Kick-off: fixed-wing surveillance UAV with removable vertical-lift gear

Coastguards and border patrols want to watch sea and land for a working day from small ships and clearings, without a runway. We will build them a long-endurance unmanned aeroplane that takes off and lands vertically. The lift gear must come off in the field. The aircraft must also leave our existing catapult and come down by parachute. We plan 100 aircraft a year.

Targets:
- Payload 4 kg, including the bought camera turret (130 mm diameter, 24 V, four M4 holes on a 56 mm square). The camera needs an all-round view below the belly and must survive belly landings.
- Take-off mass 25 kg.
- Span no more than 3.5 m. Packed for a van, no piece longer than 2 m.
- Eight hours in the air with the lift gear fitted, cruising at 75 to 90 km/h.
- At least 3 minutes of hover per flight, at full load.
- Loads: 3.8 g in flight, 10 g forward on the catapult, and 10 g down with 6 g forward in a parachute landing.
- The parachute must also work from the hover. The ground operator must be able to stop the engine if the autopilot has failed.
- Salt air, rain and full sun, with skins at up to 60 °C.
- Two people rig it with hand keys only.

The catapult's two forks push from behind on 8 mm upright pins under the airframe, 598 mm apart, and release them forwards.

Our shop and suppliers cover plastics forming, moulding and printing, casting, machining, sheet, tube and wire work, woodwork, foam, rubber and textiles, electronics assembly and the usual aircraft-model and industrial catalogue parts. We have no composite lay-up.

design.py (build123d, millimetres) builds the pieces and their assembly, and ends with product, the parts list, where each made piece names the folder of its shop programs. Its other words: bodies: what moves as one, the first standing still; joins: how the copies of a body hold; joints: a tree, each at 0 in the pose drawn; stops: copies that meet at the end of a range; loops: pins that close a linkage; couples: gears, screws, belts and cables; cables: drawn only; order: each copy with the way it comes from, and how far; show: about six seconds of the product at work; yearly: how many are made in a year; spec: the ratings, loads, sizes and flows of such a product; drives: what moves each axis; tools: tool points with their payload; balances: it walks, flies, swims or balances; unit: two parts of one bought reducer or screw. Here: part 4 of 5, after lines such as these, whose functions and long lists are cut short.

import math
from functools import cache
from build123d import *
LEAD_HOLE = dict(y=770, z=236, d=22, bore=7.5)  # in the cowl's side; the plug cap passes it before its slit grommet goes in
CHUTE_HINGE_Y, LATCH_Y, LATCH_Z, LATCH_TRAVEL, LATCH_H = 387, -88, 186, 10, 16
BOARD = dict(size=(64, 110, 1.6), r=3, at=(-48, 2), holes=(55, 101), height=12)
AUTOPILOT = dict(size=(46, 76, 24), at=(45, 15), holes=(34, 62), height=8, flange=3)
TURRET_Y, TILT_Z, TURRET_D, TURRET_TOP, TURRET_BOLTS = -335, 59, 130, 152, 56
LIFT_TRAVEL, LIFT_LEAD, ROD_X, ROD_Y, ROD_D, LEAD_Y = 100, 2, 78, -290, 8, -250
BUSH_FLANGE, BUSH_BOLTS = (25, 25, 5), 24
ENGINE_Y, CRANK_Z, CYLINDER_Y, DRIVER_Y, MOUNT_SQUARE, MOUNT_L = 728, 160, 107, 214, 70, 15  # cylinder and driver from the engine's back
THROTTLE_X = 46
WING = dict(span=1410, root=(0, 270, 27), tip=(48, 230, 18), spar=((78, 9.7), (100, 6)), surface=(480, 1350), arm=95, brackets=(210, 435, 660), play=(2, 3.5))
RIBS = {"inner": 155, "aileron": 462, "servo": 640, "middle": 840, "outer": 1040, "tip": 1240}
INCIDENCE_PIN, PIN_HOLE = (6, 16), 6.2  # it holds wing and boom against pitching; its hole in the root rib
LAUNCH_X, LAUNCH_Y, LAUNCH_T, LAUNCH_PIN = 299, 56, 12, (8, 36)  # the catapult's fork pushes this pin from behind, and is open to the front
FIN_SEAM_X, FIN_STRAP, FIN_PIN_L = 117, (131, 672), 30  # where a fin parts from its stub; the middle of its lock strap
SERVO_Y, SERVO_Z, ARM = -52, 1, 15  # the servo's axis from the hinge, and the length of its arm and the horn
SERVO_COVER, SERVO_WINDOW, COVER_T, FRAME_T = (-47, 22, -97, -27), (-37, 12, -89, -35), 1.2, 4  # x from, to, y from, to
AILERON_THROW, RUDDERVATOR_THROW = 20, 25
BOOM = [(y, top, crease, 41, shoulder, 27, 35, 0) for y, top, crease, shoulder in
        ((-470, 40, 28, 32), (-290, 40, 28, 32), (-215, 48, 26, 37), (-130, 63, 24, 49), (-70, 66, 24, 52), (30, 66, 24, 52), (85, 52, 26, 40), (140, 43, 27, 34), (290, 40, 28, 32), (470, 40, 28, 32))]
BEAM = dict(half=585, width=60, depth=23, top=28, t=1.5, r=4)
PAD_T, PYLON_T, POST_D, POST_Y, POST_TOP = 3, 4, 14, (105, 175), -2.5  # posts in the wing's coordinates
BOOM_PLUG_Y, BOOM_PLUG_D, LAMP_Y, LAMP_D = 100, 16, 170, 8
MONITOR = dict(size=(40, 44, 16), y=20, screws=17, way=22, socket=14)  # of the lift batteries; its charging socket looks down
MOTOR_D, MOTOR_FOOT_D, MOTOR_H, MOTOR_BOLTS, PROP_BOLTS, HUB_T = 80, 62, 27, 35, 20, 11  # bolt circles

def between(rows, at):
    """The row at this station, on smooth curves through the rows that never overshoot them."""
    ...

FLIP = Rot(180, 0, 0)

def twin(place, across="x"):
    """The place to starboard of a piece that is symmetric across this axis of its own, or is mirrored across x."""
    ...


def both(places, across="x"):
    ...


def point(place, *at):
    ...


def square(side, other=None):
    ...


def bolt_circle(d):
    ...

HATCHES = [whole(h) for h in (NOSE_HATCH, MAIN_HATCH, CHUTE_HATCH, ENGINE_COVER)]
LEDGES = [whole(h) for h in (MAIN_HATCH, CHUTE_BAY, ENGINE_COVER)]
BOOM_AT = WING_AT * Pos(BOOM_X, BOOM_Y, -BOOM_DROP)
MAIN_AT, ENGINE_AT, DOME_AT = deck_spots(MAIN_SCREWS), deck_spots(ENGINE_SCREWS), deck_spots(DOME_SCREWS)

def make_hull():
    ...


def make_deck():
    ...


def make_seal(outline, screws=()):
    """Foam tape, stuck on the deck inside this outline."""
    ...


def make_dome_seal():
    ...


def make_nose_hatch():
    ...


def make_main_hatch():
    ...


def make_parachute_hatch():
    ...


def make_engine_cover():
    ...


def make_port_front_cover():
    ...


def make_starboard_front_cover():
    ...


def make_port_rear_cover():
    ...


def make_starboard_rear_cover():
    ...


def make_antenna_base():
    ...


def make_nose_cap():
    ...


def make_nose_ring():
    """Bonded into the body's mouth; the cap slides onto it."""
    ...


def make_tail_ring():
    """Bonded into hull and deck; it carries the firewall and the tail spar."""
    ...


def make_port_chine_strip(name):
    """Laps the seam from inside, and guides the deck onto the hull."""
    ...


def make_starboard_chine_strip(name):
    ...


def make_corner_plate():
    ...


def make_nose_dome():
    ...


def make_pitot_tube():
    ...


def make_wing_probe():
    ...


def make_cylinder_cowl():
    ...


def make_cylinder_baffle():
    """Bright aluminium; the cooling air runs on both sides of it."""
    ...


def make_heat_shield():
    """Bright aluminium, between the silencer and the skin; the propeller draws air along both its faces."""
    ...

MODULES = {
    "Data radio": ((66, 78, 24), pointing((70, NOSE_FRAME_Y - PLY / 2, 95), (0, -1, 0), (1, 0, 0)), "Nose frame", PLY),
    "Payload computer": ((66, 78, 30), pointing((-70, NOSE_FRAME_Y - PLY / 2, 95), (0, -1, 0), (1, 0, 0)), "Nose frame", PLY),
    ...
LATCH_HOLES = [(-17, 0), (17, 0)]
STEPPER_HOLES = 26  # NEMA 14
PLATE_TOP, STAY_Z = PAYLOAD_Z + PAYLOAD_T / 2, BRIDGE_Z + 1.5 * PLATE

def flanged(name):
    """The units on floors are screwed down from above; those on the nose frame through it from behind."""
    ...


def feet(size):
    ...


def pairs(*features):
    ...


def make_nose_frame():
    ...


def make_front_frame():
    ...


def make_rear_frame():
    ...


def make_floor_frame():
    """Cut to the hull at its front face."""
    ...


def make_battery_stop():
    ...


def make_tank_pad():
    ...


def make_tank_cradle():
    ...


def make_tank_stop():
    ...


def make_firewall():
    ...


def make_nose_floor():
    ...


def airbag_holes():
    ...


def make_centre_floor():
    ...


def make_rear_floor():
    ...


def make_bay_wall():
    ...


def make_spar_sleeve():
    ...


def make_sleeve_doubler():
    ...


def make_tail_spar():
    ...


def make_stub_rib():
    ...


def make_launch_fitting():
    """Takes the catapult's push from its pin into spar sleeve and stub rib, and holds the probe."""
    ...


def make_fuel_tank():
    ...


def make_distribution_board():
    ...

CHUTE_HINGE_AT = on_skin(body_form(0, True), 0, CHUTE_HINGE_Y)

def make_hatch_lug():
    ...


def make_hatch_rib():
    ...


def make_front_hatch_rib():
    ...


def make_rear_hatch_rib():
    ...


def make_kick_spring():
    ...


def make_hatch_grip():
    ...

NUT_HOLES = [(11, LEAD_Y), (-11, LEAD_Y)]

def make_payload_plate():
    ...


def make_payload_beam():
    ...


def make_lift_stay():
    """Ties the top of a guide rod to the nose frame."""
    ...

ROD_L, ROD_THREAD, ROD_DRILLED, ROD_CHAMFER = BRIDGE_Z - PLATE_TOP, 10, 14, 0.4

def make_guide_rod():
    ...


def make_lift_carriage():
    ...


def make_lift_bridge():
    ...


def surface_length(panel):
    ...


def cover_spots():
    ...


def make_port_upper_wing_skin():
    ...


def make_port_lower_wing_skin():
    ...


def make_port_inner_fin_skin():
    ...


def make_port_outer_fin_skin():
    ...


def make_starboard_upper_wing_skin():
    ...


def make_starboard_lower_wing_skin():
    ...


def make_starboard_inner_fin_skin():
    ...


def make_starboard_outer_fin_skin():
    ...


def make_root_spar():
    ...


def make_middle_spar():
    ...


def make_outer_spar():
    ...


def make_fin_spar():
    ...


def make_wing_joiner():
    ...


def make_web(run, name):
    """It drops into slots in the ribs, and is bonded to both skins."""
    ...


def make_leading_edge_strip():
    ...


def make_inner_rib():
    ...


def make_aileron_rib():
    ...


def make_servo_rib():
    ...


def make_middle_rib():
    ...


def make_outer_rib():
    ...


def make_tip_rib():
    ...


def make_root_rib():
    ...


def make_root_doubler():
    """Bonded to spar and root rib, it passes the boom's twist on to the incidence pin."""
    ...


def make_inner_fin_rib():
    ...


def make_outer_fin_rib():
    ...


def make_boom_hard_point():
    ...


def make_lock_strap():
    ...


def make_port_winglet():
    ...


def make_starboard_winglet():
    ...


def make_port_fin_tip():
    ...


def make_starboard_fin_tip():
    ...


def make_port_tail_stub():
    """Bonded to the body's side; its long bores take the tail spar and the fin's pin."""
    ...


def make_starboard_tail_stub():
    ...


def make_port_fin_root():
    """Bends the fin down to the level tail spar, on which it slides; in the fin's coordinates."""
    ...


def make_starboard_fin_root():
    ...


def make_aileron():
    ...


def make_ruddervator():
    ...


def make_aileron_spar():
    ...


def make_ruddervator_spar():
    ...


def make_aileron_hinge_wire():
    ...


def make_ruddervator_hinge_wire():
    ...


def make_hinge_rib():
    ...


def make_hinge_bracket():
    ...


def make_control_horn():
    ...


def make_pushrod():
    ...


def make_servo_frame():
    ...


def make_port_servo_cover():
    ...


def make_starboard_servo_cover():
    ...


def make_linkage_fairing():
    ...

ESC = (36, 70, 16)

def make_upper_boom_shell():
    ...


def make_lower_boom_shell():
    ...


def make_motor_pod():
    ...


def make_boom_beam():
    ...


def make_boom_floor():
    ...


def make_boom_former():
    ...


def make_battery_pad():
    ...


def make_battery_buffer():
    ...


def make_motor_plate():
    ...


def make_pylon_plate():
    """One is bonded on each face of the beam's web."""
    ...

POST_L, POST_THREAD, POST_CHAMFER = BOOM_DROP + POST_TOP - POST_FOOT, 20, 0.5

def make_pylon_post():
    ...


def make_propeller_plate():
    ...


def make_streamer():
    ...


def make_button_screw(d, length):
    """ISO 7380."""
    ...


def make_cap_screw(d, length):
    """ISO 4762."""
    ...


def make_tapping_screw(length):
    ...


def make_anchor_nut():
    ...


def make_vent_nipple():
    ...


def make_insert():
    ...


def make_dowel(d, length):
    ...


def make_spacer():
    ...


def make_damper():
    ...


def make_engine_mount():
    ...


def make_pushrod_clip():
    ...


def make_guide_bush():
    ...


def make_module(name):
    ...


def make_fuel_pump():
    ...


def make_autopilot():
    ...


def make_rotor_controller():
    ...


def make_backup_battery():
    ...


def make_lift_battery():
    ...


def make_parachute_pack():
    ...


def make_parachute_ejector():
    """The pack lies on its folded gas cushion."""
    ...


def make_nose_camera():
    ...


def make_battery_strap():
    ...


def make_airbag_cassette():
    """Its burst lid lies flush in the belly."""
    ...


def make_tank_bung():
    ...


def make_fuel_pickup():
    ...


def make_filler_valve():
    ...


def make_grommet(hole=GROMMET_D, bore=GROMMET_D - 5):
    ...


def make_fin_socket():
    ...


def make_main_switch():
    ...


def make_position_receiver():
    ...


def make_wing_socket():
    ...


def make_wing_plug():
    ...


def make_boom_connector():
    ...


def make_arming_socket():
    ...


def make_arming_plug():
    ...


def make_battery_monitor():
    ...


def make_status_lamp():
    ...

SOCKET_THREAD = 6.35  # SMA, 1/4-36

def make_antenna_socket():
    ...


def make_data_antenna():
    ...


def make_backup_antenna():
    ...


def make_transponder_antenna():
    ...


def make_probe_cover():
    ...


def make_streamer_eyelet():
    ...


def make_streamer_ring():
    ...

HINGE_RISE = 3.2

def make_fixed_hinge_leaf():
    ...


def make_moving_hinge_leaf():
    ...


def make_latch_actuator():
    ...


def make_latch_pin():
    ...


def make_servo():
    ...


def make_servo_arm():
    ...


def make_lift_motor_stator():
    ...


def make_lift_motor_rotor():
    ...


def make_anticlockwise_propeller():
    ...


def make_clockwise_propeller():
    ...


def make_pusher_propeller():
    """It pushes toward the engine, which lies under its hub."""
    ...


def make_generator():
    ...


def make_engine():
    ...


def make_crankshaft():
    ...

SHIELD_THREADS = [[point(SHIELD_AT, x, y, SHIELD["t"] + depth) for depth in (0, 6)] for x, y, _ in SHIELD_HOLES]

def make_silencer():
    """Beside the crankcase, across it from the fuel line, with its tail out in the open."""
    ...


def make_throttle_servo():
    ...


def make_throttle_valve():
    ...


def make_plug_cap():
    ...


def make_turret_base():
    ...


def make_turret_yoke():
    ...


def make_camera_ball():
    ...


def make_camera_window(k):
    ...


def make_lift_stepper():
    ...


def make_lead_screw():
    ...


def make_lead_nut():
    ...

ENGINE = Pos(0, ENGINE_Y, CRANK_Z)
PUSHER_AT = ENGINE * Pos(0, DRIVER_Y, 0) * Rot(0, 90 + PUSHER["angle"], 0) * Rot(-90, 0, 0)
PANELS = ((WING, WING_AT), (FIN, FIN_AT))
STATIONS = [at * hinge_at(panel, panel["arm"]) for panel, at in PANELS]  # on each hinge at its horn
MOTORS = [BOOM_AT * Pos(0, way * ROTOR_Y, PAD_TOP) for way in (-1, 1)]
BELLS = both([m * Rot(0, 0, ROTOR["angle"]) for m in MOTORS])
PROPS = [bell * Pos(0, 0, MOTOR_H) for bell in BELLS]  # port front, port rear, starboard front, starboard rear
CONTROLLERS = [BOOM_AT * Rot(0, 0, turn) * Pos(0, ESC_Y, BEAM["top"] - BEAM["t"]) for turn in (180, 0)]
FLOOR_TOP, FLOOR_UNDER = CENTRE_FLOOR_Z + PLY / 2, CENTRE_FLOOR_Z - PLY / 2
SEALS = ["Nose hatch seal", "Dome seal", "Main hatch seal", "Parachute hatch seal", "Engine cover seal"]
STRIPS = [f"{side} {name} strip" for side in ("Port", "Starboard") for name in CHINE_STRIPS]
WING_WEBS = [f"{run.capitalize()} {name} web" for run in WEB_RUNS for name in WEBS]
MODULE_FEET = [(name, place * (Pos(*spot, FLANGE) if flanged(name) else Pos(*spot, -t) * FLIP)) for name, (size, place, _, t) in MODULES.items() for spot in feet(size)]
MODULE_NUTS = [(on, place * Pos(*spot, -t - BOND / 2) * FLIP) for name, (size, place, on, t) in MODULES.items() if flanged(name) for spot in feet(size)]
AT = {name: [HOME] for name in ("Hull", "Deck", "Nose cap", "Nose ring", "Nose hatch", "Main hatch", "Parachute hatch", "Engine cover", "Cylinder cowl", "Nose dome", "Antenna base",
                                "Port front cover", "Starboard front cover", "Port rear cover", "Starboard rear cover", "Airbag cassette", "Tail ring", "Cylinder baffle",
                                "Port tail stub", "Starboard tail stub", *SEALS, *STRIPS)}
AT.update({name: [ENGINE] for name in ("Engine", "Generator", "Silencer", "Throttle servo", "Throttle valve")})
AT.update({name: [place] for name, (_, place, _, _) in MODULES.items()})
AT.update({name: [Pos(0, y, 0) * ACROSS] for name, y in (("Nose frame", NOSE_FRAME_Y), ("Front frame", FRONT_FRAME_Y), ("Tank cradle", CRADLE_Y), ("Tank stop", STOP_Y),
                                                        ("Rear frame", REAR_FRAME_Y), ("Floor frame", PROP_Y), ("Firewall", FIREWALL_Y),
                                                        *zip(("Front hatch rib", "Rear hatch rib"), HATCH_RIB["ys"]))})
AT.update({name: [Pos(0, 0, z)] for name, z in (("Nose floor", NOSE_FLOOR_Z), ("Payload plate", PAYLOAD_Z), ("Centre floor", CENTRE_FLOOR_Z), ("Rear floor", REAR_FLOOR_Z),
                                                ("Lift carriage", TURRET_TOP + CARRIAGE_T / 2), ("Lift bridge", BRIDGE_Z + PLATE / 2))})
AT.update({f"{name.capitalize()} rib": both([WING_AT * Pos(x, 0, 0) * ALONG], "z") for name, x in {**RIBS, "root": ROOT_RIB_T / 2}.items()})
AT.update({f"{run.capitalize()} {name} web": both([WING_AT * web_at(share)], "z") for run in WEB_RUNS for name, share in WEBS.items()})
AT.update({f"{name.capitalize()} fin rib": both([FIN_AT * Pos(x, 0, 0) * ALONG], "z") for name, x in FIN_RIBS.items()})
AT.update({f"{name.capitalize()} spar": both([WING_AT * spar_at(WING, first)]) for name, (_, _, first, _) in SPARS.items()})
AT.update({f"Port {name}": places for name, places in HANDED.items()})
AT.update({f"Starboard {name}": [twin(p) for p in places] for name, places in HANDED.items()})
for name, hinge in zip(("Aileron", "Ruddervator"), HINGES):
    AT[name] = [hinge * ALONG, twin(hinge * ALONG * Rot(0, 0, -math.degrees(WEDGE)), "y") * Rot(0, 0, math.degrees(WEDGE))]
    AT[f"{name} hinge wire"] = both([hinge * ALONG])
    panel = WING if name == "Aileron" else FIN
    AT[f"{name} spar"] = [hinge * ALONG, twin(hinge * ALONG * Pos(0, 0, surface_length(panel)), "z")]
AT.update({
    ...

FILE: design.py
    "Status lamp": both([BOOM_AT * Pos(0, LAMP_Y, between(BOOM, LAMP_Y - LAMP_D)[0])]),
    "Lift motor stator": both(MOTORS), "Lift motor rotor": BELLS,
    "Motor screw, thread lock": both([m * Pos(x, y, -PAD_T - BEAM["t"]) * FLIP for m in MOTORS for x, y in bolt_circle(MOTOR_BOLTS)]),
    # The port front rotor turns clockwise, so that the give of wing and booms helps the rotors' drag to turn the aircraft in the hover
    "Anticlockwise propeller": [PROPS[1], PROPS[2]], "Clockwise propeller": [PROPS[0], PROPS[3]],
    "Propeller plate": [p * Pos(0, 0, HUB_T + PAD_T / 2) for p in (*PROPS, PUSHER_AT)],
    "Propeller screw, thread lock": [p * Pos(x, y, HUB_T + PAD_T) for p in (*PROPS, PUSHER_AT) for x, y in bolt_circle(PROP_BOLTS)],
})
# The beam's holes for the controllers lie on one diagonal, so the starboard boom is the port one moved, not mirrored
STARBOARD_BOOM = twin(BOOM_AT) * BOOM_AT.inverse()
CONTROLLERS += [STARBOARD_BOOM * c for c in CONTROLLERS]
AT["Rotor controller"] = [c * Rot(0, 180, 0) for c in CONTROLLERS]
AT["Controller screw, thread lock"] = [c * Pos(x, y, BEAM["t"]) for c in CONTROLLERS for x, y in feet(ESC)]


def copies(piece, name):
    return [place * piece for place in AT[name]]


if __name__ == "__main__":
    assembly = Compound(children=[
        *copies(make_hull(), "Hull"),  # Hull
        *copies(make_deck(), "Deck"),  # Deck
        *copies(make_nose_cap(), "Nose cap"),  # Nose cap
        *copies(make_nose_hatch(), "Nose hatch"),  # Nose hatch

        *copies(make_main_hatch(), "Main hatch"),  # Main hatch
        *copies(make_parachute_hatch(), "Parachute hatch"),  # Parachute hatch
        *copies(make_engine_cover(), "Engine cover"),  # Engine cover
        *copies(make_cylinder_cowl(), "Cylinder cowl"),  # Cylinder cowl
        *copies(make_port_front_cover(), "Port front cover"),  # Port front cover
        *copies(make_starboard_front_cover(), "Starboard front cover"),  # Starboard front cover
        *copies(make_port_rear_cover(), "Port rear cover"),  # Port rear cover
        *copies(make_starboard_rear_cover(), "Starboard rear cover"),  # Starboard rear cover
        *copies(make_antenna_base(), "Antenna base"),  # Antenna base
        *copies(make_hatch_grip(), "Hatch grip"),  # Hatch grip
        *copies(make_port_upper_wing_skin(), "Port upper wing skin"),  # Port upper wing skin
        *copies(make_port_lower_wing_skin(), "Port lower wing skin"),  # Port lower wing skin
        *copies(make_starboard_upper_wing_skin(), "Starboard upper wing skin"),  # Starboard upper wing skin
        *copies(make_starboard_lower_wing_skin(), "Starboard lower wing skin"),  # Starboard lower wing skin
        *copies(make_port_winglet(), "Port winglet"),  # Port winglet
        *copies(make_starboard_winglet(), "Starboard winglet"),  # Starboard winglet
        *copies(make_aileron(), "Aileron"),  # Aileron
        *copies(make_port_inner_fin_skin(), "Port inner fin skin"),  # Port inner fin skin
        *copies(make_port_outer_fin_skin(), "Port outer fin skin"),  # Port outer fin skin
        *copies(make_starboard_inner_fin_skin(), "Starboard inner fin skin"),  # Starboard inner fin skin
        *copies(make_starboard_outer_fin_skin(), "Starboard outer fin skin"),  # Starboard outer fin skin
        *copies(make_port_fin_root(), "Port fin root"),  # Port fin root
        *copies(make_starboard_fin_root(), "Starboard fin root"),  # Starboard fin root
        *copies(make_port_tail_stub(), "Port tail stub"),  # Port tail stub
        *copies(make_starboard_tail_stub(), "Starboard tail stub"),  # Starboard tail stub
        *copies(make_port_fin_tip(), "Port fin tip"),  # Port fin tip
        *copies(make_starboard_fin_tip(), "Starboard fin tip"),  # Starboard fin tip
        *copies(make_ruddervator(), "Ruddervator"),  # Ruddervator
        *copies(make_port_servo_cover(), "Port servo cover"),  # Port servo cover
        *copies(make_starboard_servo_cover(), "Starboard servo cover"),  # Starboard servo cover
        *copies(make_linkage_fairing(), "Linkage fairing"),  # Linkage fairing
        *copies(make_upper_boom_shell(), "Upper boom shell"),  # Upper boom shell
        *copies(make_lower_boom_shell(), "Lower boom shell"),  # Lower boom shell
        *copies(make_motor_pod(), "Motor pod"),  # Motor pod
        *copies(make_nose_ring(), "Nose ring"),  # Nose ring
        *copies(make_tail_ring(), "Tail ring"),  # Tail ring
        *copies(make_port_chine_strip("nose"), "Port nose strip"),  # Port nose strip
        *copies(make_port_chine_strip("bay"), "Port bay strip"),  # Port bay strip
        *copies(make_port_chine_strip("rear"), "Port rear strip"),  # Port rear strip
        *copies(make_port_chine_strip("tail"), "Port tail strip"),  # Port tail strip
        *copies(make_starboard_chine_strip("nose"), "Starboard nose strip"),  # Starboard nose strip
        *copies(make_starboard_chine_strip("bay"), "Starboard bay strip"),  # Starboard bay strip
        *copies(make_starboard_chine_strip("rear"), "Starboard rear strip"),  # Starboard rear strip
        *copies(make_starboard_chine_strip("tail"), "Starboard tail strip"),  # Starboard tail strip
        *copies(make_hatch_lug(), "Hatch lug"),  # Hatch lug
        *copies(make_control_horn(), "Control horn"),  # Control horn
        *copies(make_boom_former(), "Boom former"),  # Boom former
        *copies(make_nose_dome(), "Nose dome"),  # Nose dome
        *copies(make_floor_frame(), "Floor frame"),  # Floor frame
        *copies(make_battery_stop(), "Battery stop"),  # Battery stop
        *copies(make_payload_beam(), "Payload beam"),  # Payload beam
        *copies(make_nose_frame(), "Nose frame"),  # Nose frame
        *copies(make_front_frame(), "Front frame"),  # Front frame
        *copies(make_tank_cradle(), "Tank cradle"),  # Tank cradle
        *copies(make_tank_stop(), "Tank stop"),  # Tank stop
        *copies(make_rear_frame(), "Rear frame"),  # Rear frame
        *copies(make_nose_floor(), "Nose floor"),  # Nose floor
        *copies(make_centre_floor(), "Centre floor"),  # Centre floor
        *copies(make_rear_floor(), "Rear floor"),  # Rear floor
        *copies(make_bay_wall(), "Bay wall"),  # Bay wall
        *copies(make_hatch_rib(), "Hatch rib"),  # Hatch rib
        *copies(make_front_hatch_rib(), "Front hatch rib"),  # Front hatch rib
        *copies(make_rear_hatch_rib(), "Rear hatch rib"),  # Rear hatch rib
        *copies(make_stub_rib(), "Stub rib"),  # Stub rib
        *copies(make_root_rib(), "Root rib"),  # Root rib
        *copies(make_root_doubler(), "Root doubler"),  # Root doubler
        *copies(make_inner_rib(), "Inner rib"),  # Inner rib
        *copies(make_aileron_rib(), "Aileron rib"),  # Aileron rib
        *copies(make_servo_rib(), "Servo rib"),  # Servo rib
        *copies(make_middle_rib(), "Middle rib"),  # Middle rib
        *copies(make_outer_rib(), "Outer rib"),  # Outer rib
        *copies(make_tip_rib(), "Tip rib"),  # Tip rib
        *copies(make_inner_fin_rib(), "Inner fin rib"),  # Inner fin rib
        *copies(make_outer_fin_rib(), "Outer fin rib"),  # Outer fin rib
        *copies(make_aileron_spar(), "Aileron spar"),  # Aileron spar
        *copies(make_ruddervator_spar(), "Ruddervator spar"),  # Ruddervator spar
        *copies(make_leading_edge_strip(), "Leading edge strip"),  # Leading edge strip
        *copies(make_wing_joiner(), "Wing joiner"),  # Wing joiner
        *copies(make_sleeve_doubler(), "Sleeve doubler"),  # Sleeve doubler
        *copies(make_spar_sleeve(), "Spar sleeve"),  # Spar sleeve
        *copies(make_root_spar(), "Root spar"),  # Root spar
        *copies(make_middle_spar(), "Middle spar"),  # Middle spar
        *copies(make_outer_spar(), "Outer spar"),  # Outer spar
        *copies(make_tail_spar(), "Tail spar"),  # Tail spar
        *copies(make_fin_spar(), "Fin spar"),  # Fin spar
        *copies(make_boom_beam(), "Boom beam"),  # Boom beam
        *copies(make_lift_stay(), "Lift stay"),  # Lift stay
        *copies(make_firewall(), "Firewall"),  # Firewall
        *copies(make_payload_plate(), "Payload plate"),  # Payload plate
        *copies(make_lift_carriage(), "Lift carriage"),  # Lift carriage
        *copies(make_lift_bridge(), "Lift bridge"),  # Lift bridge
        *copies(make_launch_fitting(), "Launch fitting"),  # Launch fitting
        *copies(make_boom_hard_point(), "Boom hard point"),  # Boom hard point
        *copies(make_hinge_rib(), "Hinge rib"),  # Hinge rib
        *copies(make_hinge_bracket(), "Hinge bracket"),  # Hinge bracket
        *copies(make_servo_frame(), "Servo frame"),  # Servo frame
        *copies(make_motor_plate(), "Motor plate"),  # Motor plate
        *copies(make_pylon_plate(), "Pylon plate"),  # Pylon plate
        *copies(make_pylon_post(), "Pylon post"),  # Pylon post
        *copies(make_propeller_plate(), "Propeller plate"),  # Propeller plate
        *copies(make_pitot_tube(), "Pitot tube"),  # Pitot tube
        *copies(make_wing_probe(), "Wing probe"),  # Wing probe
        *copies(make_boom_floor(), "Boom floor"),  # Boom floor
        *copies(make_cylinder_baffle(), "Cylinder baffle"),  # Cylinder baffle
        *copies(make_heat_shield(), "Heat shield"),  # Heat shield
        *copies(make_guide_rod(), "Guide rod"),  # Guide rod
        *copies(make_lock_strap(), "Lock strap"),  # Lock strap
        *copies(make_corner_plate(), "Corner plate"),  # Corner plate
        *copies(make_kick_spring(), "Kick spring"),  # Kick spring
        *copies(make_aileron_hinge_wire(), "Aileron hinge wire"),  # Aileron hinge wire
        *copies(make_ruddervator_hinge_wire(), "Ruddervator hinge wire"),  # Ruddervator hinge wire
        *copies(make_pushrod(), "Pushrod"),  # Pushrod
        *copies(make_fuel_tank(), "Fuel tank"),  # Fuel tank
        *copies(make_streamer(), "Streamer"),  # Streamer
        *copies(make_battery_pad(), "Battery pad"),  # Battery pad
        *copies(make_battery_buffer(), "Battery buffer"),  # Battery buffer
        *copies(make_tank_pad(), "Tank pad"),  # Tank pad
        *copies(make_web("inner", "front"), "Inner front web"),  # Inner front web
        *copies(make_web("inner", "main"), "Inner main web"),  # Inner main web
        *copies(make_web("inner", "middle"), "Inner middle web"),  # Inner middle web
        *copies(make_web("inner", "rear"), "Inner rear web"),  # Inner rear web
        *copies(make_web("outer", "front"), "Outer front web"),  # Outer front web
        *copies(make_web("outer", "main"), "Outer main web"),  # Outer main web
        *copies(make_web("outer", "middle"), "Outer middle web"),  # Outer middle web
        *copies(make_web("outer", "rear"), "Outer rear web"),  # Outer rear web
        *copies(make_distribution_board(), "Distribution board"),  # Distribution board
        *copies(make_anchor_nut(), "Anchor nut"),  # Anchor nut
        *copies(make_anchor_nut(), "Wing anchor nut"),  # Wing anchor nut
        *copies(make_anchor_nut(), "Floor nut"),  # Floor nut
        *copies(make_grommet(), "Firewall grommet"),  # Firewall grommet
        *copies(make_grommet(), "Beam grommet"),  # Beam grommet
        *copies(make_grommet(LEAD_HOLE["d"], LEAD_HOLE["bore"]), "Lead grommet"),  # Lead grommet
        *copies(make_seal(HATCHES[0]), "Nose hatch seal"),  # Nose hatch seal
        *copies(make_dome_seal(), "Dome seal"),  # Dome seal
        *copies(make_seal(LEDGES[0], MAIN_AT), "Main hatch seal"),  # Main hatch seal
        *copies(make_seal(LEDGES[1]), "Parachute hatch seal"),  # Parachute hatch seal
        *copies(make_seal(LEDGES[2], ENGINE_AT), "Engine cover seal"),  # Engine cover seal
        *copies(make_spacer(), "Board spacer"),  # Board spacer
        *copies(make_damper(), "Autopilot damper"),  # Autopilot damper
        *copies(make_engine_mount(), "Engine mount"),  # Engine mount
        *copies(make_pushrod_clip(), "Pushrod clip"),  # Pushrod clip
        *copies(make_guide_bush(), "Guide bush"),  # Guide bush
        *copies(make_engine(), "Engine"),  # Engine
        *copies(make_crankshaft(), "Crankshaft"),  # Crankshaft
        *copies(make_generator(), "Generator"),  # Generator
        *copies(make_silencer(), "Silencer"),  # Silencer
        *copies(make_throttle_servo(), "Throttle servo"),  # Throttle servo
        *copies(make_throttle_valve(), "Throttle valve"),  # Throttle valve
        *copies(make_plug_cap(), "Plug cap"),  # Plug cap
        *copies(make_pusher_propeller(), "Pusher propeller"),  # Pusher propeller
        *copies(make_anticlockwise_propeller(), "Anticlockwise propeller"),  # Anticlockwise propeller
        *copies(make_clockwise_propeller(), "Clockwise propeller"),  # Clockwise propeller
        *copies(make_lift_motor_stator(), "Lift motor stator"),  # Lift motor stator
        *copies(make_lift_motor_rotor(), "Lift motor rotor"),  # Lift motor rotor
        *copies(make_rotor_controller(), "Rotor controller"),  # Rotor controller
        *copies(make_lift_battery(), "Lift battery"),  # Lift battery
        *copies(make_backup_battery(), "Backup battery"),  # Backup battery
        *copies(make_battery_strap(), "Battery strap"),  # Battery strap
        *copies(make_boom_connector(), "Boom connector"),  # Boom connector
        *copies(make_arming_socket(), "Arming socket"),  # Arming socket
        *copies(make_arming_plug(), "Arming plug"),  # Arming plug
        *copies(make_battery_monitor(), "Battery monitor"),  # Battery monitor
        *copies(make_status_lamp(), "Status lamp"),  # Status lamp
        *copies(make_wing_socket(), "Wing socket"),  # Wing socket
        *copies(make_wing_plug(), "Wing plug"),  # Wing plug
        *copies(make_servo(), "Servo"),  # Servo
        *copies(make_servo_arm(), "Servo arm"),  # Servo arm
        *copies(make_latch_actuator(), "Latch actuator"),  # Latch actuator
        *copies(make_latch_pin(), "Latch pin"),  # Latch pin
        *copies(make_fixed_hinge_leaf(), "Fixed hinge leaf"),  # Fixed hinge leaf
        *copies(make_moving_hinge_leaf(), "Moving hinge leaf"),  # Moving hinge leaf
        *copies(make_parachute_pack(), "Parachute pack"),  # Parachute pack
        *copies(make_parachute_ejector(), "Parachute ejector"),  # Parachute ejector
        *copies(make_airbag_cassette(), "Airbag cassette"),  # Airbag cassette
        *copies(make_tank_bung(), "Tank bung"),  # Tank bung
        *copies(make_fuel_pickup(), "Fuel pickup"),  # Fuel pickup
        *copies(make_filler_valve(), "Filler valve"),  # Filler valve
        *copies(make_fin_socket(), "Fin socket"),  # Fin socket
        *copies(make_vent_nipple(), "Vent nipple"),  # Vent nipple
        *copies(make_turret_base(), "Turret base"),  # Turret base
        *copies(make_turret_yoke(), "Turret yoke"),  # Turret yoke
        *copies(make_camera_ball(), "Camera ball"),  # Camera ball
        *copies(make_camera_window(0), "Infrared window"),  # Infrared window
        *copies(make_camera_window(1), "Daylight window"),  # Daylight window
        *copies(make_lift_stepper(), "Lift stepper"),  # Lift stepper
        *copies(make_lead_screw(), "Lead screw"),  # Lead screw
        *copies(make_lead_nut(), "Lead nut"),  # Lead nut
        *copies(make_autopilot(), "Autopilot"),  # Autopilot
        *copies(make_position_receiver(), "Position receiver"),  # Position receiver
        *copies(make_nose_camera(), "Nose camera"),  # Nose camera
        *copies(make_main_switch(), "Main switch"),  # Main switch
        *copies(make_antenna_socket(), "Antenna socket"),  # Antenna socket
        *copies(make_probe_cover(), "Probe cover"),  # Probe cover
        *copies(make_streamer_eyelet(), "Streamer eyelet"),  # Streamer eyelet
        *copies(make_streamer_ring(), "Streamer ring"),  # Streamer ring
        *copies(make_module("Data radio"), "Data radio"),  # Data radio
        *copies(make_module("Payload computer"), "Payload computer"),  # Payload computer
        *copies(make_module("Airspeed sensor"), "Airspeed sensor"),  # Airspeed sensor
        *copies(make_module("Power unit"), "Power unit"),  # Power unit
        *copies(make_module("Engine controller"), "Engine controller"),  # Engine controller
        *copies(make_module("Ignition module"), "Ignition module"),  # Ignition module
        *copies(make_fuel_pump(), "Fuel pump"),  # Fuel pump
        *copies(make_data_antenna(), "Data antenna"),  # Data antenna
        *copies(make_backup_antenna(), "Backup antenna"),  # Backup antenna
        *copies(make_transponder_antenna(), "Transponder antenna"),  # Transponder antenna
        *copies(make_button_screw(3, 6), "Hatch screw"),  # Hatch screw
        *copies(make_button_screw(3, 8), "Dome screw"),  # Dome screw
        *copies(make_button_screw(3, 6), "Strap screw"),  # Strap screw
        *copies(make_button_screw(3, 6), "Cover screw"),  # Cover screw
        *copies(make_button_screw(3, 6), "Shell screw"),  # Shell screw
        *copies(make_button_screw(3, 6), "Controller screw, thread lock"),  # Controller screw, thread lock
        *copies(make_button_screw(3, 6), "Board screw"),  # Board screw
        *copies(make_button_screw(3, 6), "Floor screw"),  # Floor screw
        *copies(make_button_screw(3, 6), "Stepper screw, thread lock"),  # Stepper screw, thread lock
        *copies(make_button_screw(3, 6), "Firewall screw, thread lock"),  # Firewall screw, thread lock
        *copies(make_button_screw(3, 5), "Baffle screw, thread lock"),  # Baffle screw, thread lock
        *copies(make_button_screw(3, 5), "Shield screw, thread lock"),  # Shield screw, thread lock
        *copies(make_button_screw(3, 8), "Module screw"),  # Module screw
        *copies(make_button_screw(3, 8), "Latch screw"),  # Latch screw
        *copies(make_button_screw(3, 10), "Airbag screw"),  # Airbag screw
        *copies(make_button_screw(3, 8), "Nut screw, thread lock"),  # Nut screw, thread lock
        *copies(make_button_screw(3, 8), "Bush screw, thread lock"),  # Bush screw, thread lock
        *copies(make_button_screw(3, 16), "Monitor screw, thread lock"),  # Monitor screw, thread lock
        *copies(make_button_screw(4, 10), "Rod screw, thread lock"),  # Rod screw, thread lock
        *copies(make_button_screw(4, 10), "Turret screw, thread lock"),  # Turret screw, thread lock
        *copies(make_button_screw(4, 10), "Motor screw, thread lock"),  # Motor screw, thread lock
        *copies(make_button_screw(4, 20), "Propeller screw, thread lock"),  # Propeller screw, thread lock
        *copies(make_cap_screw(5, 8), "Mount screw, thread lock"),  # Mount screw, thread lock
        *copies(make_cap_screw(5, 20), "Post screw, thread lock"),  # Post screw, thread lock
        *copies(make_cap_screw(5, 35), "Boom bolt"),  # Boom bolt
        *copies(make_button_screw(3, 6), "Cap screw"),  # Cap screw
        *copies(make_button_screw(3, 6), "Autopilot screw"),  # Autopilot screw
        *copies(make_insert(), "Ring insert"),  # Ring insert
        *copies(make_tapping_screw(9.5), "Servo screw"),  # Servo screw
        *copies(make_insert(), "Former insert"),  # Former insert
        *copies(make_insert(), "Firewall insert"),  # Firewall insert
        *copies(make_insert(), "Baffle insert"),  # Baffle insert
        *copies(make_insert(), "Fin insert"),  # Fin insert
        *copies(make_dowel(*INCIDENCE_PIN), "Incidence pin"),  # Incidence pin
        *copies(make_dowel(6, FIN_PIN_L), "Fin pin"),  # Fin pin
        *copies(make_dowel(*LAUNCH_PIN), "Launch pin"),  # Launch pin
    ])

# ================================================================ product
GREY = "#c3c6cb paint"
SIDES = ("Port", "Starboard")


def xyz(v):
    return [round(c, 3) for c in v]


def way(place, direction=(0, 0, 1)):
    return [round(c, 6) for c in point(place, *direction) - place.position]


def every(name):
    return [f"{name}-{k + 1}" for k in range(len(AT[name]))]


def sided(name, side):
    """The copies of a piece on one side."""
    if name not in AT:
        return every(f"{SIDES[side]} {name.lower()}")
    return every(name)[side * len(AT[name]) // 2:][:len(AT[name]) // 2]


def brackets(side, k):
    """Those of the aileron, or of the ruddervator."""
    some, count = sided("Hinge bracket", side), len(WING["brackets"])
    return some[count:] if k else some[:count]


def tapped(d, spots, first, last, male=False, pitch=None):
    pitch = pitch or {3: 0.5, 4: 0.7, 5: 0.8, 6: 1}[d]
    return [{"male": male, "d": d, "pitch": pitch, "from": [x, y, first], "to": [x, y, last]} for x, y in spots]


def thread(d, start, end, male=False):
    return {**tapped(d, [(0, 0)], 0, 0, male)[0], "from": list(start), "to": list(end)}


def made(material, finish, *names):
    return {name: {"folder": name.lower().replace(" ", "_"), "material": material, "finish": finish} for name in names}


def bought(what, finish, material, grams, threads=None, **more):
    return {"bought": what, "finish": finish, "material": material, "grams": grams, **({"threads": threads} if threads else {}), **more}


def module(name, what, grams, finish="black anodised aluminium"):
    return {name: bought(what, finish, "aluminium", grams, None if flanged(name) else tapped(3, feet(MODULES[name][0]), 0, 7.5))}


MID = [(0, 0)]
ENGINE_SET = "two-stroke engine 35 cm3 2.3 kW with injection, silencer, throttle servo, Hall speed sensor and starter-generator 500 W"
LIFT_MOTOR = "brushless outrunner motor 7013, 44 V 2.5 kW, two sealed bearings, Hall position sensor"
SERVO = "thin wing servo 12 mm, 8 V, steel gears 250:1, 2.2 N m, magnetic encoder"
TURRET_SET = "stabilised camera turret 130 mm, 24 V 25 W, daylight and infrared, with pan and tilt motors, encoders and slip ring"
LEAD_SET = "NEMA 14 stepper motor 24 V with encoder, lead screw Tr6x2 and nut"
LATCH_SET = "linear latch servo 8 V, 10 mm stroke, 60 N, with potentiometer"
HINGE_SET = "hatch hinge 60 mm, stainless"
PIECES = {
    **made("ASA", GREY, "Hull", "Deck", "Nose cap", "Nose hatch", "Main hatch", "Parachute hatch", "Engine cover", "Cylinder cowl", "Port front cover",
           "Starboard front cover", "Port rear cover", "Starboard rear cover", "Antenna base", "Hatch grip", "Port upper wing skin", "Port lower wing skin",
           "Starboard upper wing skin", "Starboard lower wing skin", "Port winglet", "Starboard winglet", "Aileron", "Port inner fin skin", "Port outer fin skin",
           "Starboard inner fin skin", "Starboard outer fin skin", "Port fin root", "Starboard fin root", "Port tail stub", "Starboard tail stub", "Port fin tip", "Starboard fin tip", "Ruddervator",
           "Port servo cover", "Starboard servo cover", "Linkage fairing", "Upper boom shell", "Lower boom shell", "Motor pod"),
    **made("ASA", "light grey plastic", "Nose ring", "Tail ring", *STRIPS, "Hatch lug", "Control horn", "Boom former"),
    **made("ASA", "black plastic", "Nose dome"),
    **made("plywood", "plywood", "Floor frame", "Battery stop", "Payload beam", "Nose frame", "Front frame", "Tank cradle", "Tank stop", "Rear frame", "Nose floor",
           "Centre floor", "Rear floor", "Bay wall", "Hatch rib", "Front hatch rib", "Rear hatch rib", "Inner rib", "Aileron rib", "Servo rib", "Middle rib", "Outer rib",
           "Tip rib", "Inner fin rib", "Outer fin rib"),
    **made("spruce", "spruce", "Aileron spar", "Ruddervator spar", "Leading edge strip"),
    **made("aluminium 7075-T6", "aluminium", "Wing joiner", "Sleeve doubler", "Spar sleeve", "Root spar", "Middle spar", "Outer spar", "Tail spar", "Fin spar"),
    **made("aluminium 6061-T6", "aluminium", "Boom beam", "Lift stay", "Firewall", "Payload plate", "Lift carriage", "Lift bridge", "Launch fitting", "Boom hard point",
           "Stub rib", "Root rib", "Hinge rib", "Hinge bracket", "Servo frame", "Motor plate", "Pylon plate"),
    **made("aluminium 6061-T6", "black anodised aluminium", "Pylon post", "Propeller plate", "Pitot tube", "Wing probe"),
    **made("aluminium 5052-H32", "aluminium", "Boom floor", "Cylinder baffle", "Heat shield"),
    **made("brass C260", "brass", "Corner plate"),
    **made("stainless steel 304", "stainless steel", "Guide rod", "Lock strap", "Kick spring", "Aileron hinge wire", "Ruddervator hinge wire"),
    **made("stainless spring steel 301", "stainless steel", "Pushrod"),
    **made("HDPE", "white plastic", "Fuel tank"),
    **made("fabric", "#d8202c fabric", "Streamer"),
    **made("foam", "dark grey foam", "Battery pad", "Battery buffer", "Tank pad"),
    **made("foam", "white foam", *WING_WEBS),
    **made("FR4", "green", "Distribution board"),
    **made("aluminium 6061-T6", "aluminium", "Root doubler"),
    **{name: {"bought": "ISO7380 M3x6"} for name in ("Hatch screw", "Strap screw", "Cover screw", "Shell screw", "Controller screw, thread lock", "Board screw", "Floor screw", "Stepper screw, thread lock", "Cap screw", "Autopilot screw",
                                                     "Firewall screw, thread lock")},
    **{name: {"bought": "ISO7380 M3x5"} for name in ("Baffle screw, thread lock", "Shield screw, thread lock")},
    **{name: {"bought": "ISO7380 M3x8"} for name in ("Dome screw", "Module screw", "Latch screw", "Nut screw, thread lock", "Bush screw, thread lock")},
    "Airbag screw": {"bought": "ISO7380 M3x10"},
    **{name: {"bought": "ISO7380 M4x10"} for name in ("Rod screw, thread lock", "Turret screw, thread lock", "Motor screw, thread lock")},
    "Propeller screw, thread lock": {"bought": "ISO7380 M4x20"},
    "Mount screw, thread lock": {"bought": "ISO4762 M5x8"},
    "Post screw, thread lock": {"bought": "ISO4762 M5x20"},
    "Monitor screw, thread lock": {"bought": "ISO7380 M3x16"},
    "Boom bolt": {"bought": "ISO4762 M5x35"},
    **{name: {"bought": "INSERT M3x4"} for name in ("Ring insert", "Former insert", "Firewall insert", "Baffle insert", "Fin insert")},
    "Servo screw": {"bought": "TAPPING 2.9x9.5"},
    "Incidence pin": {"bought": "ISO2338 6x16"},
    "Fin pin": {"bought": "ISO2338 6x30"},
    "Launch pin": {"bought": "ISO2338 8x36"},
    **{name: bought("self-adhesive closed-cell foam tape 10x0.8", "dark grey foam", "foam", grams) for name, grams in zip(SEALS, (1, 0.3, 1.5, 2, 1.5))},
    "Lead grommet": bought("slit grommet for a 22 mm hole", "black rubber", "silicone", 2),
    "Anchor nut": bought("bonded self-locking anchor nut M3", "stainless steel", "stainless steel", 1.2, tapped(3, MID, 0, 3)),
    "Wing anchor nut": bought("bonded self-locking anchor nut M3", "stainless steel", "stainless steel", 1.2, tapped(3, MID, 0, 3)),
    "Floor nut": bought("bonded self-locking anchor nut M3", "stainless steel", "stainless steel", 1.2, tapped(3, MID, 0, 3)),
    "Firewall grommet": bought("grommet for a 32 mm hole", "black rubber", "rubber NBR", 2),
    "Beam grommet": bought("grommet for a 32 mm hole", "black rubber", "rubber NBR", 2),
    "Board spacer": bought("hexagon spacer M3x12", "aluminium", "aluminium", 0.7, tapped(3, MID, 0, BOARD["height"])),
    "Autopilot damper": bought("rubber damper 9x8 M3", "black rubber", "steel", 2, tapped(3, MID, 0, 3.5) + tapped(3, MID, AUTOPILOT["height"], AUTOPILOT["height"] - 3.5)),  # rubber between steel ends
    "Engine mount": bought("rubber engine mount 20x15 M5", "black rubber", "steel", 16, tapped(5, MID, 0, 7) + tapped(5, MID, MOUNT_L, MOUNT_L + 7, True)),  # rubber between steel ends
    "Pushrod clip": bought("push-on retainer 2 mm", "stainless steel", "stainless steel", 0.1),
    "Guide bush": bought("flanged sliding bush 8x15x42 in an aluminium housing", "aluminium", "aluminium", 18, tapped(3, bolt_circle(BUSH_BOLTS), TURRET_TOP, TURRET_TOP - BUSH_FLANGE[2])),
    "Engine": bought(ENGINE_SET, "aluminium", "aluminium", 680),
    "Crankshaft": bought(ENGINE_SET, "steel", "steel", 260, [thread(4, (x, DRIVER_Y, z), (x, DRIVER_Y - 7, z)) for x, z in bolt_circle(PROP_BOLTS)]),
    "Generator": bought(ENGINE_SET, "black anodised aluminium", "aluminium", 390, [thread(5, (x, 0, z), (x, 8, z)) for x, z in square(MOUNT_SQUARE)]),
    "Silencer": bought(ENGINE_SET, "stainless steel", "stainless steel", 120, [thread(3, *ends) for ends in SHIELD_THREADS]),
    "Throttle servo": bought(ENGINE_SET, "black plastic", "aluminium", 22),
    "Throttle valve": bought(ENGINE_SET, "brass", "brass", 3),
    "Plug cap": bought("shielded spark plug cap", "stainless steel", "stainless steel", 22),
    "Pusher propeller": bought("carbon pusher propeller 18x14", "#1c1d20 plastic", "carbon fibre", 70),
    "Anticlockwise propeller": bought("carbon lift propeller 24x8 CCW", "#34373d plastic", "carbon fibre", 62),
    "Clockwise propeller": bought("carbon lift propeller 24x8 CW", "#34373d plastic", "carbon fibre", 62),
    "Lift motor stator": bought(LIFT_MOTOR, "copper", "aluminium", 230, tapped(4, bolt_circle(MOTOR_BOLTS), 0, 7.5)),
    "Lift motor rotor": bought(LIFT_MOTOR, "black anodised aluminium", "aluminium", 150, tapped(4, bolt_circle(PROP_BOLTS), MOTOR_H, MOTOR_H - 7)),
    "Rotor controller": bought("brushless motor controller 12S 80 A", "black anodised aluminium", "aluminium", 75, tapped(3, [(-x, y) for x, y in feet(ESC)], 0, 7.5)),
    "Lift battery": bought("lithium polymer battery 22.2 V 4.4 Ah with protection and thermistor", "#27508c plastic", "plastic", 620),
    "Backup battery": bought("lithium ion battery 21.6 V 10 Ah 40 A with protection, fuse and thermistor", "#27508c plastic", "plastic", 900),
    "Battery strap": bought("hook and loop strap 20 mm", "black fabric", "fabric", 5, flexible=True),
    "Boom connector": bought("circular signal connector 6 pole", "black plastic", "PA6", 12),
    "Arming socket": bought("bayonet arming socket 60 V 200 A with anti-spark contact", "black plastic", "PA6", 22),
    "Arming plug": bought("bayonet arming plug 60 V 200 A", "#8c1c1c plastic", "PA6", 14),
    "Battery monitor": bought("battery monitor 12S 200 A with fuse, shunt, balancer, serial port and charging socket", "black anodised aluminium", "aluminium", 45,
                              tapped(3, pairs((MONITOR["screws"], 0)), 0, 7.5)),
    "Status lamp": bought("panel LED 8 mm, green, 5 V", "#58c070 plastic", "PC", 1),
    "Wing socket": bought("blind-mate socket 9 pole", "black plastic", "PA6", 6),
    "Wing plug": bought("blind-mate plug 9 pole", "black plastic", "PA6", 6),
    "Servo": bought(SERVO, "black anodised aluminium", "aluminium", 34),
    "Servo arm": bought(SERVO, "#2a8cc0 paint", "aluminium", 3),
    "Latch actuator": bought(LATCH_SET, "black plastic", "aluminium", 38, tapped(3, LATCH_HOLES, 0, 7.5)),
    "Latch pin": bought(LATCH_SET, "stainless steel", "stainless steel", 4),
    "Fixed hinge leaf": bought(HINGE_SET, GREY, "stainless steel", 14),
    "Moving hinge leaf": bought(HINGE_SET, GREY, "stainless steel", 12),
    "Parachute pack": bought("parachute for 30 kg in its bag, with bridle", "#e0661c fabric", "fabric", 850),
    "Parachute ejector": bought("gas cushion parachute ejector 100 J with fall sensor, latch driver and protected cell with thermistor, 8 V", "dark grey plastic", "PA6", 240),
    "Nose camera": bought("forward camera 10 mm, 5 V 1 W", "black plastic", "aluminium", 5),
    "Airbag cassette": bought("landing airbag cassette with blower 24 V 30 W", GREY, "ABS", 420, tapped(3, airbag_holes(), FLOOR_UNDER, FLOOR_UNDER - 7.5)),
    "Tank bung": bought("tank bung with feed, vent, filler and level sensor", "black rubber", "rubber NBR", 25),
    "Fuel pickup": bought("weighted felt fuel pickup", "light grey fabric", "felt", 16),
    "Filler valve": bought("self-closing fuel filler valve 3 mm", "aluminium", "aluminium", 7),
    "Fin socket": bought("circular socket 8 mm, 3 pole, with its plug", "black plastic", "PA6", 3),
    "Vent nipple": bought("flanged hose nipple 3 mm", "aluminium", "aluminium", 1),
    "Turret base": bought(TURRET_SET, "dark grey paint", "aluminium", 700, tapped(4, square(TURRET_BOLTS), TURRET_TOP, TURRET_TOP - 8)),
    "Turret yoke": bought(TURRET_SET, GREY, "aluminium", 450),
    "Camera ball": bought(TURRET_SET, GREY, "aluminium", 1100),
    "Infrared window": bought(TURRET_SET, "black plastic", "glass", 18),
    "Daylight window": bought(TURRET_SET, "#7cc0a8 plastic", "glass", 4),
    "Lift stepper": bought(LEAD_SET, "black paint", "steel", 130, tapped(3, square(STEPPER_HOLES), 0, 6)),
    "Lead screw": bought(LEAD_SET, "stainless steel", "stainless steel", 28),
    "Lead nut": bought(LEAD_SET, "brass", "brass", 14, tapped(3, [(x, 0) for x, _ in NUT_HOLES], 0, -5)),
    "Autopilot": bought("autopilot 5 V 2 W with inertial sensors, compass, barometer and two air data ports", "#c8641c paint", "aluminium", 95),
    **module("Data radio", "data and video radio 24 V 20 W", 210),
    **module("Payload computer", "payload computer 24 V 15 W with stepper driver", 260),
    **module("Airspeed sensor", "airspeed sensor 5 V", 14, "black plastic"),
    **module("Power unit", "generator power unit 500 W with starter drive, charger, solid-state main switch 40 A, one fused 24 V and two 8 V outputs", 440, "aluminium"),
    **module("Engine controller", "engine controller 8 V 5 W", 110),
    **module("Ignition module", "capacitor discharge ignition 8 V 6 W", 110, "aluminium"),
    **module("Fuel pump", "fuel pump 8 V 6 W with filter and regulator", 130, "aluminium"),
    "Position receiver": bought("satellite position receiver with antenna 5 V", "white plastic", "ABS", 22),
    "Main switch": bought("sealed round snap-in rocker switch 20 mm, 28 V 10 A", "black plastic", "PA6", 5),
    "Antenna socket": bought("SMA bulkhead socket 50 ohm", "brass", "brass", 4, tapped(SOCKET_THREAD, MID, 1.5, 8.5, True, 0.7)),
    **{name: bought(what, "black plastic", "TPU", grams, tapped(SOCKET_THREAD, MID, 0, 8, False, 0.7))
       for name, what, grams in (("Data antenna", "dipole antenna 2.4 GHz SMA", 24), ("Backup antenna", "whip antenna 900 MHz SMA", 16), ("Transponder antenna", "whip antenna VHF SMA", 22))},
    "Probe cover": bought("probe cover 6 mm", "black rubber", "rubber EPDM", 6),
    "Streamer eyelet": bought("eyelet 6 mm", "chrome", "brass", 0.5, set=True),
    "Streamer ring": bought("split ring 24 mm", "stainless steel", "stainless steel", 1),
}
PIECES["Servo frame"]["threads"] = tapped(3, cover_spots(), -FRAME_T / 2, FRAME_T / 2)
PIECES["Pylon post"]["threads"] = tapped(5, MID, 0, POST_THREAD) + tapped(5, MID, POST_L, POST_L - POST_THREAD)
PIECES["Guide rod"]["threads"] = tapped(4, MID, 0, ROD_THREAD) + tapped(4, MID, ROD_L, ROD_L - ROD_THREAD)
PIECES["Streamer"]["flexible"] = True
for piece in PIECES.values():
    if piece.get("bought", "").startswith(("ISO7380", "ISO4762")):
        piece["finish"] = "stainless steel"  # A2, for salt air

# ---------------------------------------------------------------- what moves
SURFACES = [(side, k, f"{SIDES[side].lower()} {name}", throw) for side in (0, 1) for k, (name, throw) in enumerate((("aileron", AILERON_THROW), ("ruddervator", RUDDERVATOR_THROW)))]
ROTORS = [("port front rotor", "Clockwise propeller-1", -1), ("port rear rotor", "Anticlockwise propeller-1", 1),
          ("starboard front rotor", "Anticlockwise propeller-2", 1), ("starboard rear rotor", "Clockwise propeller-2", -1)]
HATCH_RIBS = [*every("Hatch rib"), "Front hatch rib-1", "Rear hatch rib-1"]
BODIES = {"airframe": ["Hull-1"],
          "pusher": ["Crankshaft-1", "Pusher propeller-1", "Propeller plate-5", *every("Propeller screw, thread lock")[16:]],
          "throttle": ["Throttle valve-1"],
          "latch pin": ["Latch pin-1"],
          "parachute hatch": ["Parachute hatch-1", "Hatch lug-1", "Hatch grip-1", "Moving hinge leaf-1", *HATCH_RIBS, "Kick spring-1"],
          "lift carriage": ["Lift carriage-1", "Lead nut-1", "Turret base-1", *every("Guide bush"), *every("Bush screw, thread lock"), *every("Nut screw, thread lock"), *every("Turret screw, thread lock")],
          "lead screw": ["Lead screw-1"],
          "turret yoke": ["Turret yoke-1"],
          "camera": ["Camera ball-1", "Infrared window-1", "Daylight window-1"]}
HATCH_OPEN = 166


def hinge(name, on, moves, at, axis, **more):
    return {"name": name, "type": "hinge", "on": on, "moves": moves, "at": xyz(at), "axis": list(axis), **more}


def drive(joint, fixed, moving, rated, peak, speed):
    return {"joint": joint, "by": [fixed, moving], "rated": rated, "peak": peak, "speed": speed, "brake": False}

JOINTS = [hinge("pusher", "airframe", "pusher", PUSHER_AT.position, (0, 1, 0)),
          hinge("throttle", "airframe", "throttle", point(ENGINE, THROTTLE_X, CYLINDER_Y, 0), (0, 0, 1), range=[0, 80]),
          {"name": "parachute latch", "type": "slide", "on": "airframe", "moves": "latch pin", "at": [0, LATCH_Y, LATCH_Z], "axis": [1, 0, 0], "range": [0, LATCH_TRAVEL]},
          hinge("parachute hatch", "airframe", "parachute hatch", point(CHUTE_HINGE_AT, 0, 0, HINGE_RISE), (-1, 0, 0), range=[0, HATCH_OPEN],
                after={"parachute latch": LATCH_TRAVEL}, holds_by=["Latch pin-1", "Hatch lug-1"]),
          {"name": "camera lift", "type": "slide", "on": "airframe", "moves": "lift carriage", "at": [0, ROD_Y, TURRET_TOP], "axis": [0, 0, -1], "range": [0, LIFT_TRAVEL],
           "holds_by": ["Lead screw-1", "Lead nut-1"]},
          hinge("lead screw", "airframe", "lead screw", (0, LEAD_Y, PLATE_TOP), (0, 0, 1)),
          hinge("camera pan", "lift carriage", "turret yoke", (0, TURRET_Y, TILT_Z), (0, 0, 1)),
          hinge("camera tilt", "turret yoke", "camera", (0, TURRET_Y, TILT_Z), (1, 0, 0), range=[-90, 90])]
DRIVES = [drive("pusher", "Engine-1", "Crankshaft-1", 3, 4, 42000), drive("throttle", "Throttle servo-1", "Throttle valve-1", 0.2, 0.3, 270),
          drive("parachute latch", "Latch actuator-1", "Latch pin-1", 40, 60, 35), drive("camera lift", "Lift stepper-1", "Lead screw-1", 100, 140, 20),
          drive("camera pan", "Turret base-1", "Turret yoke-1", 0.3, 0.6, 120), drive("camera tilt", "Turret yoke-1", "Camera ball-1", 0.2, 0.4, 120)]
LOOPS = []
for k, (name, prop, hand) in enumerate(ROTORS):
    BODIES[name] = [f"Lift motor rotor-{k + 1}", prop, f"Propeller plate-{k + 1}", *every("Propeller screw, thread lock")[4 * k:4 * k + 4]]
    JOINTS.append(hinge(name, "airframe", name, PROPS[k].position, way(PROPS[k], (0, 0, hand))))
    DRIVES.append(drive(name, f"Lift motor stator-{k + 1}", f"Lift motor rotor-{k + 1}", 2, 3.5, 36000))
for side, k, name, throw in SURFACES:
    n, station = 2 * side + k + 1, both(STATIONS)[2 * side + k]
    axis = way(station, (1, 0, 0))
    BODIES[name] = [f"{name.split()[1].capitalize()}-{side + 1}", f"Control horn-{n}"]
    BODIES[f"{name} arm"] = [f"Servo arm-{n}"]
    BODIES[f"{name} pushrod"] = [f"Pushrod-{n}", f"Pushrod clip-{2 * n - 1}", f"Pushrod clip-{2 * n}"]
    JOINTS += [hinge(f"{name} servo", "airframe", f"{name} arm", point(station, 0, SERVO_Y, SERVO_Z), axis, range=[-throw, throw]),
               hinge(f"{name} pushrod", f"{name} arm", f"{name} pushrod", point(station, 0, SERVO_Y, SERVO_Z - ARM), axis, range=[-throw, throw]),
               hinge(name, "airframe", name, station.position, axis, range=[-throw, throw])]
    LOOPS.append({"between": [f"{name} pushrod", name], "at": xyz(point(station, 0, 0, -ARM)), "axis": axis})
    DRIVES.append(drive(f"{name} servo", f"Servo-{n}", f"Servo arm-{n}", 1.5, 2.2, 400))

# ---------------------------------------------------------------- joins
JOINS = []


def join(how, first, *others):
    JOINS.extend([first, other, how] for other in others)


FRAMES = ["Nose frame-1", "Front frame-1", "Rear frame-1", "Firewall-1"]
join("glue", "Hull-1", "Deck-1", "Nose ring-1", *FRAMES, "Floor frame-1", "Tank cradle-1", "Tank stop-1", "Vent nipple-1", "Filler valve-1", *every("Stub rib"), *every("Tank pad")[:2])
join("glue", "Deck-1", "Nose ring-1", "Antenna base-1", "Fixed hinge leaf-1", *FRAMES[:3], *every("Stub rib"), *every("Anchor nut"), *(f"{name}-1" for name in SEALS))
for shell in ("Hull-1", "Deck-1"):
    join("glue", shell, "Tail ring-1", *(f"{name}-1" for name in STRIPS))
join("glue", "Nose frame-1", "Nose floor-1", "Payload plate-1", *every("Payload beam"), *every("Lift stay"))
join("glue", "Nose floor-1", "Floor frame-1", "Battery stop-1")
join("glue", "Payload plate-1", *every("Payload beam"))
join("glue", "Front frame-1", "Payload plate-1", *every("Payload beam"), *every("Bay wall"))
for nut, (carrier, _) in zip(every("Floor nut"), MODULE_NUTS):
    join("glue", f"{carrier}-1", nut)
join("glue", "Centre floor-1", "Front frame-1", "Rear frame-1", "Tank cradle-1", "Tank stop-1", *every("Bay wall"), *every("Tank pad")[2:4])
join("glue", "Tank stop-1", "Tank pad-5")
join("glue", "Front frame-1", "Tank pad-6")
join("glue", "Rear frame-1", "Rear floor-1", *every("Bay wall"))
join("glue", "Firewall-1", "Rear floor-1")
join("glue", "Sleeve doubler-1", *every("Bay wall"))
join("glue", "Spar sleeve-1", "Sleeve doubler-1", *every("Stub rib"), *every("Launch fitting"))
join("glue", "Tail spar-1", "Tail ring-1")
join("glue", "Parachute hatch-1", "Hatch lug-1", "Hatch grip-1", "Moving hinge leaf-1", *HATCH_RIBS)
for cross in HATCH_RIBS[2:]:
    join("glue", cross, *HATCH_RIBS[:2])
join("glue", "Engine cover-1", "Cylinder cowl-1")
join("glue", "Nose dome-1", "Pitot tube-1", "Nose camera-1")
join("glue", "Nose hatch-1", "Position receiver-1")
join("press", "Fuel tank-1", "Tank bung-1")
join("press", "Engine-1", "Plug cap-1")  # it clips onto the spark plug's terminal
join("glue", "Hatch lug-1", "Kick spring-1")  # by its end coil
join("press", "Nose ring-1", *every("Ring insert"))  # melted in
join("press", "Tail ring-1", *every("Firewall insert"))  # melted in
join("press", "Cylinder cowl-1", *every("Baffle insert"))  # melted in
join("snap", "Cylinder cowl-1", "Lead grommet-1")
join("snap", "Firewall-1", *every("Firewall grommet"))
join("snap", "Main switch-1", "Hull-1")
join("tie", "Battery strap-1", "Backup battery-1", "Nose floor-1")
join("rests", "Parachute pack-1", "Parachute ejector-1")
join("rests", "Fuel pickup-1", "Fuel tank-1")
for k, (seat, probe) in enumerate(zip(("Port rear cover-1", "Starboard rear cover-1", "Antenna base-1"), ("Pitot tube-1", *every("Wing probe")))):
    join("glue", seat, f"Antenna socket-{k + 1}")
    join("press", probe, f"Probe cover-{k + 1}")
    join("linked", f"Streamer ring-{k + 1}", f"Streamer eyelet-{k + 1}", f"Streamer eyelet-{k + 4}")
    join("stake", f"Streamer eyelet-{k + 4}", f"Probe cover-{k + 1}")
    join("stake", f"Streamer eyelet-{k + 1}", f"Streamer-{k + 1}")
WING_RIBS = {"Root spar": ("Root doubler", "Root rib", "Inner rib", "Boom hard point", "Aileron rib"), "Middle spar": ("Servo rib", "Middle rib"), "Outer spar": ("Outer rib", "Tip rib")}
for side in (0, 1):
    of = lambda *names: [copy for name in names for copy in sided(name, side)]
    ribs = [rib for some in WING_RIBS.values() for rib in some]
    join("glue", *of("Stub rib", "Incidence pin", "Wing socket"))
    join("glue", *of("Launch fitting", "Launch pin", "Wing probe", "Stub rib"))
    join("glue", *of("Tail stub", "Fin socket"), "Deck-1", "Tail spar-1")
    for piece, insert in zip(of("Tail stub", "Fin root"), of("Fin insert")):
        join("press", piece, insert)  # melted in
    join("glue", *of("Root rib", "Root doubler", "Wing plug"))
    join("glue", *of("Root spar", "Wing joiner", "Middle spar"))
    join("glue", *of("Middle spar", "Outer spar"))
    for spar, some in WING_RIBS.items():
        join("glue", *of(spar, *some))
    join("glue", *of("Leading edge strip", *(f"{name.capitalize()} rib" for name in RIBS)))
    join("glue", *of("Upper wing skin", "Lower wing skin", "Wing anchor nut"))
    join("glue", *of("Inner fin skin", "Outer fin skin"))
    join("glue", *of("Fin spar", "Fin root", "Inner fin rib", "Outer fin rib"))
    join("glue", *of("Fin root", "Fin pin"))
    for k, (skins, parts, surface) in enumerate(((("Lower wing skin", "Upper wing skin"), (*ribs, *WING_WEBS, "Leading edge strip", "Winglet"), "Aileron"),
                                                 (("Outer fin skin", "Inner fin skin"), ("Inner fin rib", "Outer fin rib", "Fin root", "Fin tip"), "Ruddervator"))):
        ends = of("Hinge rib")[2 * k:2 * k + 2]
        for skin in skins:
            join("glue", *of(skin, *parts, f"{surface} spar"))
        join("glue", *of(skins[0]), *ends)
        join("glue", *of(f"{surface} spar"), *ends, *brackets(side, k))
        join("glue", *of(f"{surface} hinge wire"), *ends)
        join("glue", *of(surface), of("Control horn")[k])
        join("glue", *of(skins[0]), of("Servo frame")[k], of("Linkage fairing")[2 * k + 1])
        join("glue", of("Servo cover")[k], of("Linkage fairing")[2 * k])
        join("press", of("Pushrod")[k], *of("Pushrod clip")[2 * k:2 * k + 2])
    join("snap", *of("Boom beam", "Beam grommet"))
    join("glue", *of("Boom beam", "Boom floor", "Boom former", "Battery pad", "Motor plate", "Pylon plate", "Boom connector", "Arming socket"))
    for former, buffer in zip(of("Boom former"), of("Battery buffer")):
        join("glue", former, buffer)
    join("glue", *of("Upper boom shell", "Motor pod", "Status lamp"), of("Boom former")[0], of("Boom former")[3])
    join("press", *of("Arming socket", "Arming plug"))  # its sprung contacts and bayonet
    for former, insert in zip(of("Boom former"), of("Former insert")):
        join("press", former, insert)  # melted in

# ---------------------------------------------------------------- order of assembly
UP, DOWN, FORE, AFT = (0, 0, 1), (0, 0, -1), (0, -1, 0), (0, 1, 0)


def put(copies, direction=None, travel=40, **more):
    """One step for each copy."""
    return [{"put": [copy], **({"from": list(direction), "travel": travel} if direction else {}), **more} for copy in ([copies] if isinstance(copies, str) else copies)]


def together(copies, direction, travel=40):
    return [{"put": list(copies), "from": list(direction), "travel": travel}]


def along_axis(copies, travel=14):
    """Screws, nuts and pins come along their own z; those that are parallel go in one step."""
    steps = {}
    for copy in copies:
        name, _, number = copy.rpartition("-")
        steps.setdefault(tuple(way(AT[name][int(number) - 1])), []).append(copy)
    return [step for direction, some in steps.items() for step in together(some, direction, travel)]


def group(name, steps, direction=None, travel=60):
    return [{"group": name, "steps": steps}, *put(f"@{name}", direction, travel)]


def fit_modules(carrier):
    steps = along_axis(nut for nut, (on, _) in zip(every("Floor nut"), MODULE_NUTS) if on == carrier)
    for name, (_, place, on, _) in MODULES.items():
        if on == carrier:
            steps += put(f"{name}-1", way(place)) + along_axis(copy for copy, (owner, _) in zip(every("Module screw"), MODULE_FEET) if owner == name)
    return steps


def surface_steps(side, k):
    """A control surface on its wire, on the rear spar."""
    of, name = lambda piece: sided(piece, side), ("Aileron", "Ruddervator")[k]
    station = both(STATIONS)[2 * side + k]
    out, aft = way(station, (1 - 2 * side, 0, 0)), way(station, (0, 1, 0))
    return (put(of(f"{name} spar")) + together(of("Hinge rib")[2 * k:2 * k + 2] + brackets(side, k), aft)
            + put(of(name), aft) + put(of(f"{name} hinge wire"), out, surface_length(PANELS[k][0]) + 10) + put(of("Control horn")[k], way(station, DOWN)))
